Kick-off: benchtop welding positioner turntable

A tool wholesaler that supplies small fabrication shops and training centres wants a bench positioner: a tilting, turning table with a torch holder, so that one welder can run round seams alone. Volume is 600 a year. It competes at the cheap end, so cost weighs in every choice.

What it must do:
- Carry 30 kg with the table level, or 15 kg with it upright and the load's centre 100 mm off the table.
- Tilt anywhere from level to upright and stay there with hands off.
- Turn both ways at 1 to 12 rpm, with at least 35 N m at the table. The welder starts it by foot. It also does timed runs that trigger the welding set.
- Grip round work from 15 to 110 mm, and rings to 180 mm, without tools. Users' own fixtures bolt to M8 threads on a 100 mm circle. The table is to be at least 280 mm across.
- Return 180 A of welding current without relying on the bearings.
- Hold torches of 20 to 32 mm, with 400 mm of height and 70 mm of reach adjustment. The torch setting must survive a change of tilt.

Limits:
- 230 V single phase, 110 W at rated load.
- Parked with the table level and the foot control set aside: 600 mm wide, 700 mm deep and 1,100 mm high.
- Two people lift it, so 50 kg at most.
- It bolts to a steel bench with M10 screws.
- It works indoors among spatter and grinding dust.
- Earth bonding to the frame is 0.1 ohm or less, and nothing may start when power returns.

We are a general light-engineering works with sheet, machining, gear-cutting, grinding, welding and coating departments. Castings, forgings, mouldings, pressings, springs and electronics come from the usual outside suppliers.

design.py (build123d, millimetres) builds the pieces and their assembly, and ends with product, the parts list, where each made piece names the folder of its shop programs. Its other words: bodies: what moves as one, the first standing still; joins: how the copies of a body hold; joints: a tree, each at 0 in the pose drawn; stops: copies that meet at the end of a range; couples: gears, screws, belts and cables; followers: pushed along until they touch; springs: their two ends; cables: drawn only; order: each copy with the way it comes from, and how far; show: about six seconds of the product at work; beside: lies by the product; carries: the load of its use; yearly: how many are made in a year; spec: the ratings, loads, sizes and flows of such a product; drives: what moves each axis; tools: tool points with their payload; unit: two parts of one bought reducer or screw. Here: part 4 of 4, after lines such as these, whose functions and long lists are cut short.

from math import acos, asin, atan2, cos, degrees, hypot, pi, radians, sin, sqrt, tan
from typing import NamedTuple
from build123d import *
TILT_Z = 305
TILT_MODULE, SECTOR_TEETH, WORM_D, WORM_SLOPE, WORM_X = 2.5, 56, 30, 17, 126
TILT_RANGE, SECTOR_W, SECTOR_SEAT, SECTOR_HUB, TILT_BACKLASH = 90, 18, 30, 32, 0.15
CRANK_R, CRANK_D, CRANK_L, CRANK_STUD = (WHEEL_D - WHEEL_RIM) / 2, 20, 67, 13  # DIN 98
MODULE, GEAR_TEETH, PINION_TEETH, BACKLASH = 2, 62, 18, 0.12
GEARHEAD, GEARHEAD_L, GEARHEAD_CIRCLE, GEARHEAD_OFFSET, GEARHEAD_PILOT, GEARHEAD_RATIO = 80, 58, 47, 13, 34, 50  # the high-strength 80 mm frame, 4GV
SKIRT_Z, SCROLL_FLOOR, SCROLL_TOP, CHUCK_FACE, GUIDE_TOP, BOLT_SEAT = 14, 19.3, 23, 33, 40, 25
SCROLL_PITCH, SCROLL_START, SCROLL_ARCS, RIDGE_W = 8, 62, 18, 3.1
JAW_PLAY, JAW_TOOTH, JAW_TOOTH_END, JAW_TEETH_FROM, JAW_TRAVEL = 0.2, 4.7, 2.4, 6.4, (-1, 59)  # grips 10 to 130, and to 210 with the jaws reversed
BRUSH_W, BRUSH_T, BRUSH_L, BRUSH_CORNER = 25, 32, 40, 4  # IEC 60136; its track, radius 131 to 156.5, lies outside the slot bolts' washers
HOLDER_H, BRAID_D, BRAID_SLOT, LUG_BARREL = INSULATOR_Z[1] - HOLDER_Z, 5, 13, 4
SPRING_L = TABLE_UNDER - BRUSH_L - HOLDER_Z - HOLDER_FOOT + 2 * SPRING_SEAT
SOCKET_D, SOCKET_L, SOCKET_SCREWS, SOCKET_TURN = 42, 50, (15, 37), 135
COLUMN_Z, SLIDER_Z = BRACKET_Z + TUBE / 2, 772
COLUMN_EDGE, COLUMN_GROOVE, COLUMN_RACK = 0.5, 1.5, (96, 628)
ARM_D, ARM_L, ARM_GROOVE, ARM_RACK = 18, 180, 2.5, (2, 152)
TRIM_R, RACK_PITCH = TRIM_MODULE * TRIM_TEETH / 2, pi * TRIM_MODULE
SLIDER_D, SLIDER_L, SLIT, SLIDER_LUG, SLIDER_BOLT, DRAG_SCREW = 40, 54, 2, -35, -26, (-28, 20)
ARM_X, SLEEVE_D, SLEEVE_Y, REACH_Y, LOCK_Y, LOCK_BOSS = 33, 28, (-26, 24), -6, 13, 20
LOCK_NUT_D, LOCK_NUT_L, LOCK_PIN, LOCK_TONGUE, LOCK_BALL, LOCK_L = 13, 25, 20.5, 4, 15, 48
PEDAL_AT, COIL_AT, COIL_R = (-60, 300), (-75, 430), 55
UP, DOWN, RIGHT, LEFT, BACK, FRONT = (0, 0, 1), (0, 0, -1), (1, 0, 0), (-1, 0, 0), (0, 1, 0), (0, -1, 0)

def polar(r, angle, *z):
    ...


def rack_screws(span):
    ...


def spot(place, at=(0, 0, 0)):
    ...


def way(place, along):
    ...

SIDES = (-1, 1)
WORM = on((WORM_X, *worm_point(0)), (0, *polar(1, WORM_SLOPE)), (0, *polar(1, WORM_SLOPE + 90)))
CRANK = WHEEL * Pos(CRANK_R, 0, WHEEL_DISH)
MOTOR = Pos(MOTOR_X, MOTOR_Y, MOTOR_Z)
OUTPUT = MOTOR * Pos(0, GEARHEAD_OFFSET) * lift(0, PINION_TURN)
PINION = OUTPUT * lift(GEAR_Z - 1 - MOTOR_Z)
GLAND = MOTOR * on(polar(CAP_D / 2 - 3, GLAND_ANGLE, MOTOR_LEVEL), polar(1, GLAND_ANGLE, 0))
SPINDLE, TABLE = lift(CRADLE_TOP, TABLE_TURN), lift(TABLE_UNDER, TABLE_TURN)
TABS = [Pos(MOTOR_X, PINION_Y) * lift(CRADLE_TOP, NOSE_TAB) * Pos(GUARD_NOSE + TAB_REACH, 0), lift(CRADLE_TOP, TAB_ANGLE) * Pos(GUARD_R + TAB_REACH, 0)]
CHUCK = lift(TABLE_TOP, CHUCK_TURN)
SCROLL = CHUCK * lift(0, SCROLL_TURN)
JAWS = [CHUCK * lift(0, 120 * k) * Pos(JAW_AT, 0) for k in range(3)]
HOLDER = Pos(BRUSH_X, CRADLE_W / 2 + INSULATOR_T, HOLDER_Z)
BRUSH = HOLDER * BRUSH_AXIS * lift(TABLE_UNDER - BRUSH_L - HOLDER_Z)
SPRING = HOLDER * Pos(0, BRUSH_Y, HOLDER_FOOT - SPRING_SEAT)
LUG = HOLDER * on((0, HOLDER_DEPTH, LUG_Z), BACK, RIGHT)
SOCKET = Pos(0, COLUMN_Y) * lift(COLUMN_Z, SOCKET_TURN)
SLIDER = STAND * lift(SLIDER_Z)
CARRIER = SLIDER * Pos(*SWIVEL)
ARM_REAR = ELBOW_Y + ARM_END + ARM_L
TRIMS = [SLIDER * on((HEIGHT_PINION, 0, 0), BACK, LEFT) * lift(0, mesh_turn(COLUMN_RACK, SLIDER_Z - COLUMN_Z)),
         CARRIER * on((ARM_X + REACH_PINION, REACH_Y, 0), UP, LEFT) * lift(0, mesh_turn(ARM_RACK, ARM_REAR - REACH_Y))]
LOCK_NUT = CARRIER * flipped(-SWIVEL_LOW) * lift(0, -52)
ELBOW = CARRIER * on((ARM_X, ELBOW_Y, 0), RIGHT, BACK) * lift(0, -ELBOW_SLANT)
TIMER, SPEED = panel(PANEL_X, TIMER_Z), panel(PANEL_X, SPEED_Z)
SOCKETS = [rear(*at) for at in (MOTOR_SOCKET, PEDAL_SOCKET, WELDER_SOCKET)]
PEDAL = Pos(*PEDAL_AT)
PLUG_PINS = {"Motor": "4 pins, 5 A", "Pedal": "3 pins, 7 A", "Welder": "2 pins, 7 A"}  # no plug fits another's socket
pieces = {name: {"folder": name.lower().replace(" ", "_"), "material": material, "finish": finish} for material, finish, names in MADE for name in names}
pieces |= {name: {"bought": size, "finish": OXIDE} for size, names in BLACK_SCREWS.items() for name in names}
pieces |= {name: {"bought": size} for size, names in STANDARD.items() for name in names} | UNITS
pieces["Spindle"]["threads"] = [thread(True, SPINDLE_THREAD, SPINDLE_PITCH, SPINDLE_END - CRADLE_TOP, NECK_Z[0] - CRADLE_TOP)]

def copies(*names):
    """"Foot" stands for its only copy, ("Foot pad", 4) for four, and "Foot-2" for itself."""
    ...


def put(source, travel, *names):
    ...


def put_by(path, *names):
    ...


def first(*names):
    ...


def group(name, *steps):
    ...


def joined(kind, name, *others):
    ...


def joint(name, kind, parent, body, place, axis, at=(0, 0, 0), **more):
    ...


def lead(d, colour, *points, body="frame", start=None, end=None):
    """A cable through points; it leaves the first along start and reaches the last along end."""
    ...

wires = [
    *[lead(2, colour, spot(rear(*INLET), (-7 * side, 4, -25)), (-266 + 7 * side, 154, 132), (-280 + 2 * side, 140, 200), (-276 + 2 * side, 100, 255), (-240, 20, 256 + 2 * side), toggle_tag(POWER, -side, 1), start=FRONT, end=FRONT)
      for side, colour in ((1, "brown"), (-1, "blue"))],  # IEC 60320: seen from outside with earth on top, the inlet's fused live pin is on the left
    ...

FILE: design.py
cords = [
    lead(7, "black", ("cradle", spot(GLAND, (0, 0, 12))), ("cradle", (-138, -48, 146)), ("cradle", (-139, -18, 117)), (-136, 60, 108), (-140, 200, 105), (-178, 278, 105), spot(SOCKETS[0], (0, 0, 42)), start=way(GLAND, (0, 0, 1)), end=FRONT),
    lead(5, "black", spot(SOCKETS[1], (0, 0, 42)), (-208, 295, 108), (-160, 358, 22), *[spot(Pos(*COIL_AT), polar(COIL_R, 180 - 60 * k, 3 + 0.9 * k)) for k in range(28)],
         (-44, 388, 28), spot(PEDAL, (0, 50, 12)), start=BACK, end=FRONT),
    *[lead(BRAID_D, "black", ("brush", spot(BRUSH, (side * 3, BRUSH_T / 2, 5))), spot(HOLDER, (48 + 2 * side, 53 - 3 * side, 38 + 3 * side)), spot(HOLDER, (49 + 2 * side, 58 - 3 * side, 13 + 2 * side)),
           spot(LUG, (18, -side * LUG_BARREL, 4)), body="cradle", start=way(BRUSH, BACK), end=LEFT)
      for side in SIDES],
]

ALONG_WORM, AGAINST_WORM = way(WORM, UP), way(WORM, DOWN)
RACK_SIDE, SLIDER_REAR, SLIDER_FRONT = way(SLIDER, RIGHT), way(SLIDER, BACK), way(SLIDER, FRONT)
ARM_SIDE, CLAMP_SIDE, ARM_BACK, ARM_AHEAD = (way(CARRIER, along) for along in (RIGHT, LEFT, BACK, FRONT))
order = [
    group("cradle", first("Cradle channel"), put(LEFT, 20, "Left end plate"), put(RIGHT, 20, "Right end plate"), put(DOWN, 30, ("Cradle skirt", 2)),
          put(LEFT, 20, "Left trunnion"), put(RIGHT, 25, ("Trunnion screw", 4)), put(RIGHT, 20, "Right trunnion"), put(RIGHT, 55, "Tilt sector"), put(LEFT, 40, ("Sector screw", 4))),
    group("spindle", first("Spindle"), put(way(SPINDLE, RIGHT), 15, "Gear key"), put(DOWN, 105, "Table gear"), put(DOWN, 80, "Bearing outer ring-2", "Bearing inner ring-2"), put(DOWN, 65, "Bearing spacer"),
          put(DOWN, 80, "Spindle housing"), put(DOWN, 30, "Bearing outer ring-1", "Bearing inner ring-1"), put(DOWN, 20, "Spindle locknut")),
    group("motor", first("Motor barrel", "Motor armature", "Motor end cap", ("Motor brush cap", 2), "Motor gland", "Motor brake"), put(UP, 20, "Gearhead input pinion")),
    group("gearmotor", first("Gearhead", "Gearhead shaft"), put(DOWN, 30, "@motor"), *[put_by([[0, 0, -25], [*polar(40, 45 + 90 * k), 0]], f"Motor screw-{k + 1}") for k in range(4)]),
    group("guard", first("Guard band"), put(UP, 15, "Guard lid"), put(way(TABS[0], RIGHT), 15, "Guard tab-1"), put(way(TABS[1], RIGHT), 15, "Guard tab-2")),
    group("brush gear", first("Brush holder"), put(FRONT, 15, "Brush insulator"), put(FRONT, 20, ("Holder screw", 2)), put(BACK, 15, "Return stud"),
          put(BACK, 30, "Return lug"), put(BACK, 30, "Return nut-1"), put(BACK, 20, "Return washer"), put(BACK, 20, "Return nut-2")),
    group("left side", first("Foot-1"), put(DOWN, 15, "Foot pad-1", "Foot pad-2"), put(UP, 20, "Left upright"), put(LEFT, 25, "Pivot boss-1"), put(RIGHT, 15, ("Boss screw", 4)), put(RIGHT, 25, "Pivot bush-1")),
    group("right side", first("Foot-2"), put(DOWN, 15, "Foot pad-3", "Foot pad-4"), put(UP, 20, "Right upright"), put(RIGHT, 25, "Pivot boss-2"), put(LEFT, 15, *[f"Boss screw-{k}" for k in range(5, 9)]),
          put(LEFT, 25, "Pivot bush-2"), put(LEFT, 15, "Stop pin"), put(RIGHT, 20, "Stop screw")),
    *[group(name, first(f"Worm block-{k}"), put(source, 30, f"Worm bush-{k}")) for name, k, source in (("front block", 1, ALONG_WORM), ("rear block", 2, AGAINST_WORM))],
    group("worm", first("Worm"), put(AGAINST_WORM, 30, "@front block"), put(ALONG_WORM, 105, "@rear block")),
    group("scroll", first("Scroll"), put(DOWN, 15, ("Chuck lever", 2)), put(UP, 15, ("Lever peg", 2)), put(DOWN, 20, ("Lever screw, thread lock", 6))),
    group("chuck", first("Chuck body"), put(UP, 15, "Oiler"), *[put(way(place, RIGHT), 100, name) for place, name in zip(JAWS, ("First jaw", "Second jaw", "Third jaw"))],
          put(DOWN, 30, "@scroll"), put(DOWN, 15, "Scroll retainer"), put(DOWN, 15, ("Retainer screw", 3))),
    group("bracket", first("Bracket tube"), put(FRONT, 15, "Bracket plate"), put(BACK, 15, "Bracket cap"), put(UP, 15, "Column socket")),
    group("clamp cap", first("Torch clamp cap"), put(ARM_AHEAD, 25, "Eye bolt-2"), put(UP, 40, "Clamp pin-2")),
    group("torch clamp", first("Torch clamp"), put(ARM_SIDE, 25, "Clamp stem"), put(UP, 35, "Stem pin"),
          put(ARM_BACK, 25, "Eye bolt-1"), put(UP, 40, "Clamp pin-1"), put(CLAMP_SIDE, 75, "@clamp cap"), put(CLAMP_SIDE, 50, "Clamp washer-1"), put(CLAMP_SIDE, 50, "Clamp wing nut"),
          put(ARM_SIDE, 50, "Clamp washer-2"), put(ARM_SIDE, 50, "Clamp nut")),
    group("arm", first("Torch arm"), put(ARM_SIDE, 15, "Arm rack"), put(ARM_SIDE, 15, "Arm rack screw-2"), put(ARM_AHEAD, 35, "Elbow"), put(UP, 35, "Elbow pin"),
          put(way(ELBOW, FRONT), 30, "Elbow screw, thread lock"), put(way(ELBOW, BACK), 20, "Elbow wing nut"), put(CLAMP_SIDE, 70, "@torch clamp"), put(ARM_SIDE, 10, "Stem washer"), put(ARM_SIDE, 20, "Stem screw, thread lock")),
    group("carrier", first("Arm carrier"), put(UP, 45, "Swivel screw, thread lock"), put(ARM_AHEAD, 115, "@arm"), put(ARM_SIDE, 15, "Arm rack screw-1"), put(UP, 35, "Trim pinion-2"), put(UP, 35, "Trim bush-2"),
          put(UP, 20, "Reach knob"), put(way(TRIMS[1], LEFT), 20, "Knob pin-2"), put(DOWN, 25, "Arm wing screw")),
    group("lock", first("Lock nut"), put(DOWN, 15, "Lock lever"), put(way(LOCK_NUT, BACK), 20, "Lock pin")),
    group("slider", first("Slider"), put(SLIDER_FRONT, 15, "Slider nut"), put(SLIDER_REAR, 30, "Slider wing screw"), put(way(SLIDER, LEFT), 20, "Lug shield"), put(SLIDER_FRONT, 20, ("Drag screw", 2))),
    group("column", first("Column"), put(RACK_SIDE, 15, "Column rack"), put(RACK_SIDE, 15, "Column rack screw-1"), put(UP, 230, "@slider"), put(RACK_SIDE, 15, "Column rack screw-2"),
          put(SLIDER_REAR, 35, "Trim pinion-1"), put(SLIDER_REAR, 35, "Trim bush-1"), put(SLIDER_REAR, 20, "Height knob"), put(way(TRIMS[0], RIGHT), 20, "Knob pin-1")),
    group("cover", first("Box cover"), *[put(RIGHT, 15, name) for name in ("Cover earth stud", "Earth tag-2", "Earth lock washer-2", "Earth nut-2")]),
    group("box", first("Box chassis"), put(RIGHT, 6, ("Clinch nut", 4)), put(DOWN, 6, "Clinch nut-5", "Clinch nut-6"), put(DOWN, 15, ("Board post", 4)), put(BACK, 20, "Earth stud"),
          put(RIGHT, 20, ("Standoff", 3)), put(LEFT, 15, "Bonding washer-1"), put(LEFT, 15, ("Standoff nut", 3)), put(FRONT, 15, "Earth tag-1"), put(FRONT, 15, "Earth lock washer-1"), put(FRONT, 15, "Earth nut-1"),
          put(BACK, 20, *[f"{name} socket" for name in PLUG_PINS]), put_by([[0, -20, 0], [-100, 0, 0]], ("Socket nut", 3)), put(BACK, 30, "Mains inlet"), put(BACK, 15, ("Inlet screw", 2)), put(FRONT, 10, ("Inlet nut", 2)),
          put(FRONT, 35, "Pilot lamp", "Lamp lens"), put(FRONT, 35, "Mushroom switch", "Mushroom head"), put(FRONT, 35, "Lock switch", "Lock button"), put(BACK, 30, ("Button nut", 2), "Mushroom nut"),
          *[put_by([[0, 60, 0], [-100, 0, 0]], f"{name} switch") for name in ("Power", "Direction", "Mode")], put(FRONT, 30, ("Switch nut", 3)),
          put_by([[0, 45, 0], [-100, 0, 0]], "Potentiometer", "Potentiometer shaft"), put(FRONT, 20, "Potentiometer nut"), put(FRONT, 20, "Speed knob", "Speed knob cap"),
          put(FRONT, 105, "Timer", "Timer display", "Timer thumbwheels", "Timer cover"), put(BACK, 100, "Timer clip"),
          put(UP, 30, "Control board"), put_by([[0, 0, 30], [-110, 0, 0]], ("Board screw", 4)), put(LEFT, 45, "Power supply"), put(RIGHT, 15, ("Supply screw", 2))),

    first("@cradle"), put(BACK, 20, "@bracket"), put(BACK, 25, ("Bracket screw", 4)), put(FRONT, 15, ("Bracket nut", 4)),
    put(DOWN, 90, "@gearmotor"),
    put(UP, 10, "Deck washer-1", "Deck washer-3", "Deck washer-4"), put(UP, 20, "Gearhead screw-1", "Gearhead screw-3", "Gearhead screw-4"),
    put(UP, 75, "@spindle"), put(DOWN, 20, ("Housing screw, thread lock", 4)),
    put(way(OUTPUT, RIGHT), 10, "Pinion key"), put(UP, 35, "Pinion"), put(way(OUTPUT, RIGHT), 10, "Pinion set screw, thread lock"),
    put(UP, 65, "@guard"), put(UP, 10, "Deck washer-2", "Deck washer-5"), put(UP, 20, "Gearhead screw-2", "Guard screw"),
    put(BACK, 20, "@brush gear"), put(BACK, 20, ("Insulator screw", 2)), put(UP, 60, "Brush spring"), put(UP, 40, "Earth brush"),
    put(LEFT, 35, "@left side"), put(RIGHT, 20, ("Tie rod", 2)), put(LEFT, 10, "Rod washer-1", "Rod washer-2"), put(LEFT, 25, "Rod screw-1", "Rod screw-2"),
    put(RIGHT, 45, "@right side"), put(RIGHT, 10, "Rod washer-3", "Rod washer-4"), put(RIGHT, 25, "Rod screw-3", "Rod screw-4"),
    *[put(source, travel, f"{name}-{k}") for k, source in ((1, LEFT), (2, RIGHT)) for name, travel in (("End disc", 10), ("Disc washer", 10), ("Disc screw, thread lock", 25))],
    put(way(WORM, LEFT), 40, "@worm"), put(RIGHT, 25, ("Block screw", 4)),
    put(way(WORM, RIGHT), 10, "Handwheel key"), put(ALONG_WORM, 30, "Handwheel"), put(ALONG_WORM, 10, "Handwheel washer"), put(ALONG_WORM, 20, "Handwheel screw, thread lock"), put(ALONG_WORM, 20, "Crank pin", "Crank handle"),
    put(UP, 20, "Table"), put(UP, 20, ("Table screw, thread lock", 4)), put(UP, 20, "@chuck"), put(UP, 45, ("Chuck bolt", 3)),
    put(LEFT, 20, "@box"), put(RIGHT, 10, "Bonding washer-2"), put(RIGHT, 20, ("Standoff screw", 3)), put((-1, 0, 1), 30, "@cover"), put(LEFT, 15, ("Cover screw", 4)), put(UP, 15, "Cover screw-5", "Cover screw-6"),
    put(UP, 60, "@column"), put(way(SOCKET, RIGHT), 15, ("Socket set screw", 2)), put(UP, 70, "@carrier"), put(DOWN, 15, "@lock"),
    put(BACK, 15, *[f"{name} plug" for name in PLUG_PINS]), put(UP, 30, "Pedal base", "Pedal treadle"),
]

SCREW_HEAD = 5.5 / 2
HEIGHT_RANGE = [COLUMN_Z + x - SLIDER_Z + side * (SCREW_HEAD + SLIDER_L / 2) for x, side in zip(rack_screws(COLUMN_RACK), (1, -1))]
REACH_RANGE = [ARM_REAR - x - y + side * SCREW_HEAD for x, y, side in zip(rack_screws(ARM_RACK)[::-1], SLEEVE_Y, (1, -1))]
TILT_TURNS, SCROLL_DEGREES = TILT_RANGE * SECTOR_TEETH, 360 / SCROLL_PITCH
ORIGIN = Location()

product = {
    "name": "Rotary welding positioner, 30 kg",
    "yearly": 600,
    "pieces": pieces,
    "bodies": {
        "frame": copies(("Foot", 2)),
        "worm": copies("Worm", "Handwheel key", "Handwheel", "Handwheel washer", "Handwheel screw, thread lock", "Crank pin"),
        "crank handle": copies("Crank handle"),
        "cradle": copies("Cradle channel", "Left end plate", "Right end plate", ("Cradle skirt", 2), "Left trunnion", "Right trunnion", "Tilt sector", ("Trunnion screw", 4), ("Sector screw", 4),
                         ("End disc", 2), ("Disc washer", 2), ("Disc screw, thread lock", 2), "Spindle housing", ("Housing screw, thread lock", 4), ("Bearing outer ring", 2),
                         "Gearhead", "Motor barrel", "Motor end cap", ("Motor brush cap", 2), "Motor gland", "Motor brake", ("Motor screw", 4), ("Deck washer", 5), ("Gearhead screw", 4), "Guard screw", "Guard band", "Guard lid", ("Guard tab", 2),
                         "Brush insulator", ("Insulator screw", 2), "Brush holder", ("Holder screw", 2), "Brush spring", "Return lug", "Return stud", "Return washer", ("Return nut", 2),
                         "Bracket plate", "Bracket tube", "Bracket cap", ("Bracket screw", 4), ("Bracket nut", 4), "Column socket", ("Socket set screw", 2)),
        "column": copies("Column", "Column rack", ("Column rack screw", 2)),
        "brush": copies("Earth brush"),
        "armature": copies("Motor armature", "Gearhead input pinion"),
        "pinion": copies("Gearhead shaft", "Pinion key", "Pinion", "Pinion set screw, thread lock"),
        "table": copies("Spindle", ("Bearing inner ring", 2), "Bearing spacer", "Gear key", "Table gear", "Spindle locknut", "Table", ("Table screw, thread lock", 4),
                        "Chuck body", "Oiler", "Scroll retainer", ("Retainer screw", 3), ("Chuck bolt", 3)),
        "scroll": copies("Scroll", ("Chuck lever", 2), ("Lever peg", 2), ("Lever screw, thread lock", 6)),
        "jaw 1": copies("First jaw"), "jaw 2": copies("Second jaw"), "jaw 3": copies("Third jaw"),
        "slider": copies("Slider", "Slider nut", "Slider wing screw", "Lug shield", ("Drag screw", 2), "Trim bush-1"),
        "height knob": copies("Trim pinion-1", "Height knob", "Knob pin-1"),
        "carrier": copies("Arm carrier", "Swivel screw, thread lock", "Lock nut", "Lock pin", "Arm wing screw", "Trim bush-2"),
        "lock lever": copies("Lock lever"),
        "reach knob": copies("Trim pinion-2", "Reach knob", "Knob pin-2"),
        "arm": copies("Torch arm", "Arm rack", ("Arm rack screw", 2), "Elbow", "Elbow pin", "Elbow screw, thread lock", "Elbow wing nut"),
        # The cap is drawn shut; it opens by 25 on its eye bolts, for torches of 17 to 36
        "torch clamp": copies("Torch clamp", "Torch clamp cap", "Clamp stem", "Stem pin", "Stem washer", "Stem screw, thread lock", ("Eye bolt", 2), ("Clamp pin", 2), ("Clamp washer", 2), "Clamp wing nut", "Clamp nut"),
        "speed knob": copies("Potentiometer shaft", "Speed knob", "Speed knob cap"),
    },
    "joins": [  # MIG welds; the guard is TIG welded, and the cover's stud by capacitor discharge
        *joined("weld", "Foot-1", "Left upright", "Foot pad-1", "Foot pad-2"), *joined("weld", "Foot-2", "Right upright", "Foot pad-3", "Foot pad-4"),
        *joined("weld", "Cradle channel", "Left end plate", "Right end plate", ("Cradle skirt", 2)), *joined("weld", "Guard band", "Guard lid", ("Guard tab", 2)),
        *joined("weld", "Bracket tube", "Bracket plate", "Bracket cap", "Column socket"), *joined("weld", "Box cover", "Cover earth stud"),
        *[[f"{bush}-{k}", f"{seat}-{k}", "press"] for bush, seat in (("Pivot bush", "Pivot boss"), ("Worm bush", "Worm block")) for k in (1, 2)],
        *joined("press", "Spindle", "Bearing inner ring-2"), *joined("press", "Chuck body", "Oiler"),
        *joined("press", "Slider", "Trim bush-1"), *joined("press", "Arm carrier", "Trim bush-2"), *joined("press", "Height knob", "Knob pin-1"), *joined("press", "Reach knob", "Knob pin-2"),
        *joined("press", "Lock nut", "Lock pin"), *joined("press", "Elbow", "Elbow pin"), *joined("press", "Torch clamp", "Clamp pin-1", "Stem pin"), *joined("press", "Torch clamp cap", "Clamp pin-2"),
        *joined("press", "Box chassis", ("Clinch nut", 6), ("Board post", 4), "Earth stud"), *joined("press", "Potentiometer shaft", "Speed knob"),
        *joined("press", "Motor armature", "Gearhead input pinion"), *joined("clamp", "Timer", "Timer clip"),
        *joined("press", "Pilot lamp", "Lamp lens"),  # the lens comes fitted in its lamp
    ],
    "joints": [  # wing screws, wing nuts, set screws and the lock nut are drawn tight; each is slackened before its joint is set
        joint("handwheel", "hinge", "frame", "worm", WORM, DOWN, range=[0, TILT_TURNS], holds_by=copies("Worm", "Tilt sector")),
        joint("crank handle", "hinge", "worm", "crank handle", CRANK, UP, (0, 0, CRANK_L / 2)),
        joint("tilt", "hinge", "frame", "cradle", ORIGIN, RIGHT, (0, 0, TILT_Z), range=[0, TILT_RANGE], holds_by=copies("Worm", "Tilt sector")),
        joint("rotation", "hinge", "cradle", "table", TABLE, UP),
        joint("pinion", "hinge", "cradle", "pinion", PINION, UP),
        joint("armature", "hinge", "cradle", "armature", MOTOR, UP, (0, 0, -120)),
        joint("brush", "slide", "cradle", "brush", BRUSH, UP, range=[-4, 0]),  # drawn new; it also rises by up to 10 as it wears
        joint("scroll", "hinge", "table", "scroll", SCROLL, DOWN, (0, 0, 12), range=[travel * SCROLL_DEGREES for travel in JAW_TRAVEL]),
        # For work over 130 the jaws are wound out and put back reversed, which the range leaves out
        *[joint(f"jaw {k + 1}", "slide", "table", f"jaw {k + 1}", place, RIGHT, (60, 0, 31), range=list(JAW_TRAVEL), comes_out=True) for k, place in enumerate(JAWS)],
        joint("column swing", "hinge", "cradle", "column", SOCKET, UP, (0, 0, SOCKET_L / 2), holds_by=copies("Socket set screw-1", "Column")),
        joint("torch height", "slide", "column", "slider", SLIDER, UP, range=HEIGHT_RANGE, holds_by=copies("Slider", "Column")),
        joint("height knob", "hinge", "slider", "height knob", TRIMS[0], DOWN),
        joint("torch swivel", "hinge", "slider", "carrier", CARRIER, UP, range=[-88, 4], holds_by=copies("Lock nut", "Slider")),
        joint("lock lever", "hinge", "carrier", "lock lever", LOCK_NUT, BACK, (0, 0, LOCK_PIN), range=[-90, 90], holds_by="hand"),
        joint("torch reach", "slide", "carrier", "arm", CARRIER, FRONT, (ARM_X, 0, 0), range=REACH_RANGE, holds_by=copies("Arm wing screw", "Torch arm")),
        joint("reach knob", "hinge", "carrier", "reach knob", TRIMS[1], UP),
        joint("torch angle", "hinge", "arm", "torch clamp", ELBOW, UP, holds_by=copies("Elbow", "Clamp stem")),
        joint("speed", "hinge", "frame", "speed knob", SPEED, DOWN, range=[-150, 150], holds_by=copies("Potentiometer", "Potentiometer shaft")),
    ],
    "stops": [
        *[{"joint": "tilt", "at": at, "between": copies("Tilt sector", "Stop pin")} for at in (0, TILT_RANGE)],
        *[{"joint": "torch height", "at": at, "between": copies("Slider", f"Column rack screw-{k}")} for at, k in zip(HEIGHT_RANGE, (1, 2))],
        *[{"joint": "torch reach", "at": at, "between": copies("Arm carrier", f"Arm rack screw-{k}")} for at, k in zip(REACH_RANGE, (2, 1))],
    ],
    "couples": [
        {"follows": "tilt", "drive": "handwheel", "ratio": 1 / SECTOR_TEETH, "between": copies("Tilt sector", "Worm")},
        {"follows": "pinion", "drive": "rotation", "ratio": -GEAR_TEETH / PINION_TEETH, "between": copies("Pinion", "Table gear")},
        {"follows": "armature", "drive": "pinion", "ratio": GEARHEAD_RATIO, "between": copies("Gearhead input pinion", "Gearhead shaft"), "unit": True},
        *[{"follows": f"jaw {k + 1}", "drive": "scroll", "ratio": 1 / SCROLL_DEGREES, "between": copies(name, "Scroll")} for k, name in enumerate(("First jaw", "Second jaw", "Third jaw"))],
        {"follows": "height knob", "drive": "torch height", "ratio": degrees(1 / TRIM_R), "between": copies("Trim pinion-1", "Column rack")},
        {"follows": "reach knob", "drive": "torch reach", "ratio": degrees(1 / TRIM_R), "between": copies("Trim pinion-2", "Arm rack")},
    ],
    "followers": [{"joint": "brush", "between": copies("Earth brush", "Table"), "toward": 1}],
    "springs": [{"copy": "Brush spring-1", "from": ["cradle", spot(SPRING)], "to": ["brush", spot(SPRING, (0, 0, SPRING_L))]}],
    # 0.082 N m/A x 50 x 62/18 at 83% gives 11.7 N m for each amp over the idle 0.35: 3.4 A at the rated torque, which is 10 N m on the gearbox. The board's 5 A limit sets the peak.
    # Stopped, the shorted motor only slows an off-centre load on the tilted table; the spring-applied brake holds it.
    "drives": [{"joint": "rotation", "by": copies("Motor barrel", "Motor armature"), "rated": 35, "peak": 54, "speed": 72, "brake": True}],
    "tools": [{"on": "Chuck body-1", "at": spot(CHUCK, (0, 0, GUIDE_TOP)), "payload_kg": 30}],
    "carries": [{"on": copies("Chuck body"), "newtons": 300}],  # 30 kg level; 15 kg with the table upright
    "beside": copies("Pedal base", "Pedal treadle"),
    "cables": wires + cords,
    "order": order,
    "show": [
        {"move": {"scroll": 720, "torch height": -150, "torch swivel": -15}, "seconds": 1.2},
        {"move": {"handwheel": TILT_TURNS * 0.65, "torch reach": 35, "torch angle": 40}, "seconds": 1.8},
        {"move": {"rotation": 200}, "seconds": 2.8, "steady": True},
        {"move": {"handwheel": 0, "torch height": 0, "torch swivel": 0, "torch reach": 0, "torch angle": 0, "scroll": 0}, "seconds": 1.5},
    ],
    "spec": {"size": [475, 613, 960], "grams": 38800, "volts": 230, "watts": 110, "mates": [["Table-1", "PCD 100"]]},
}
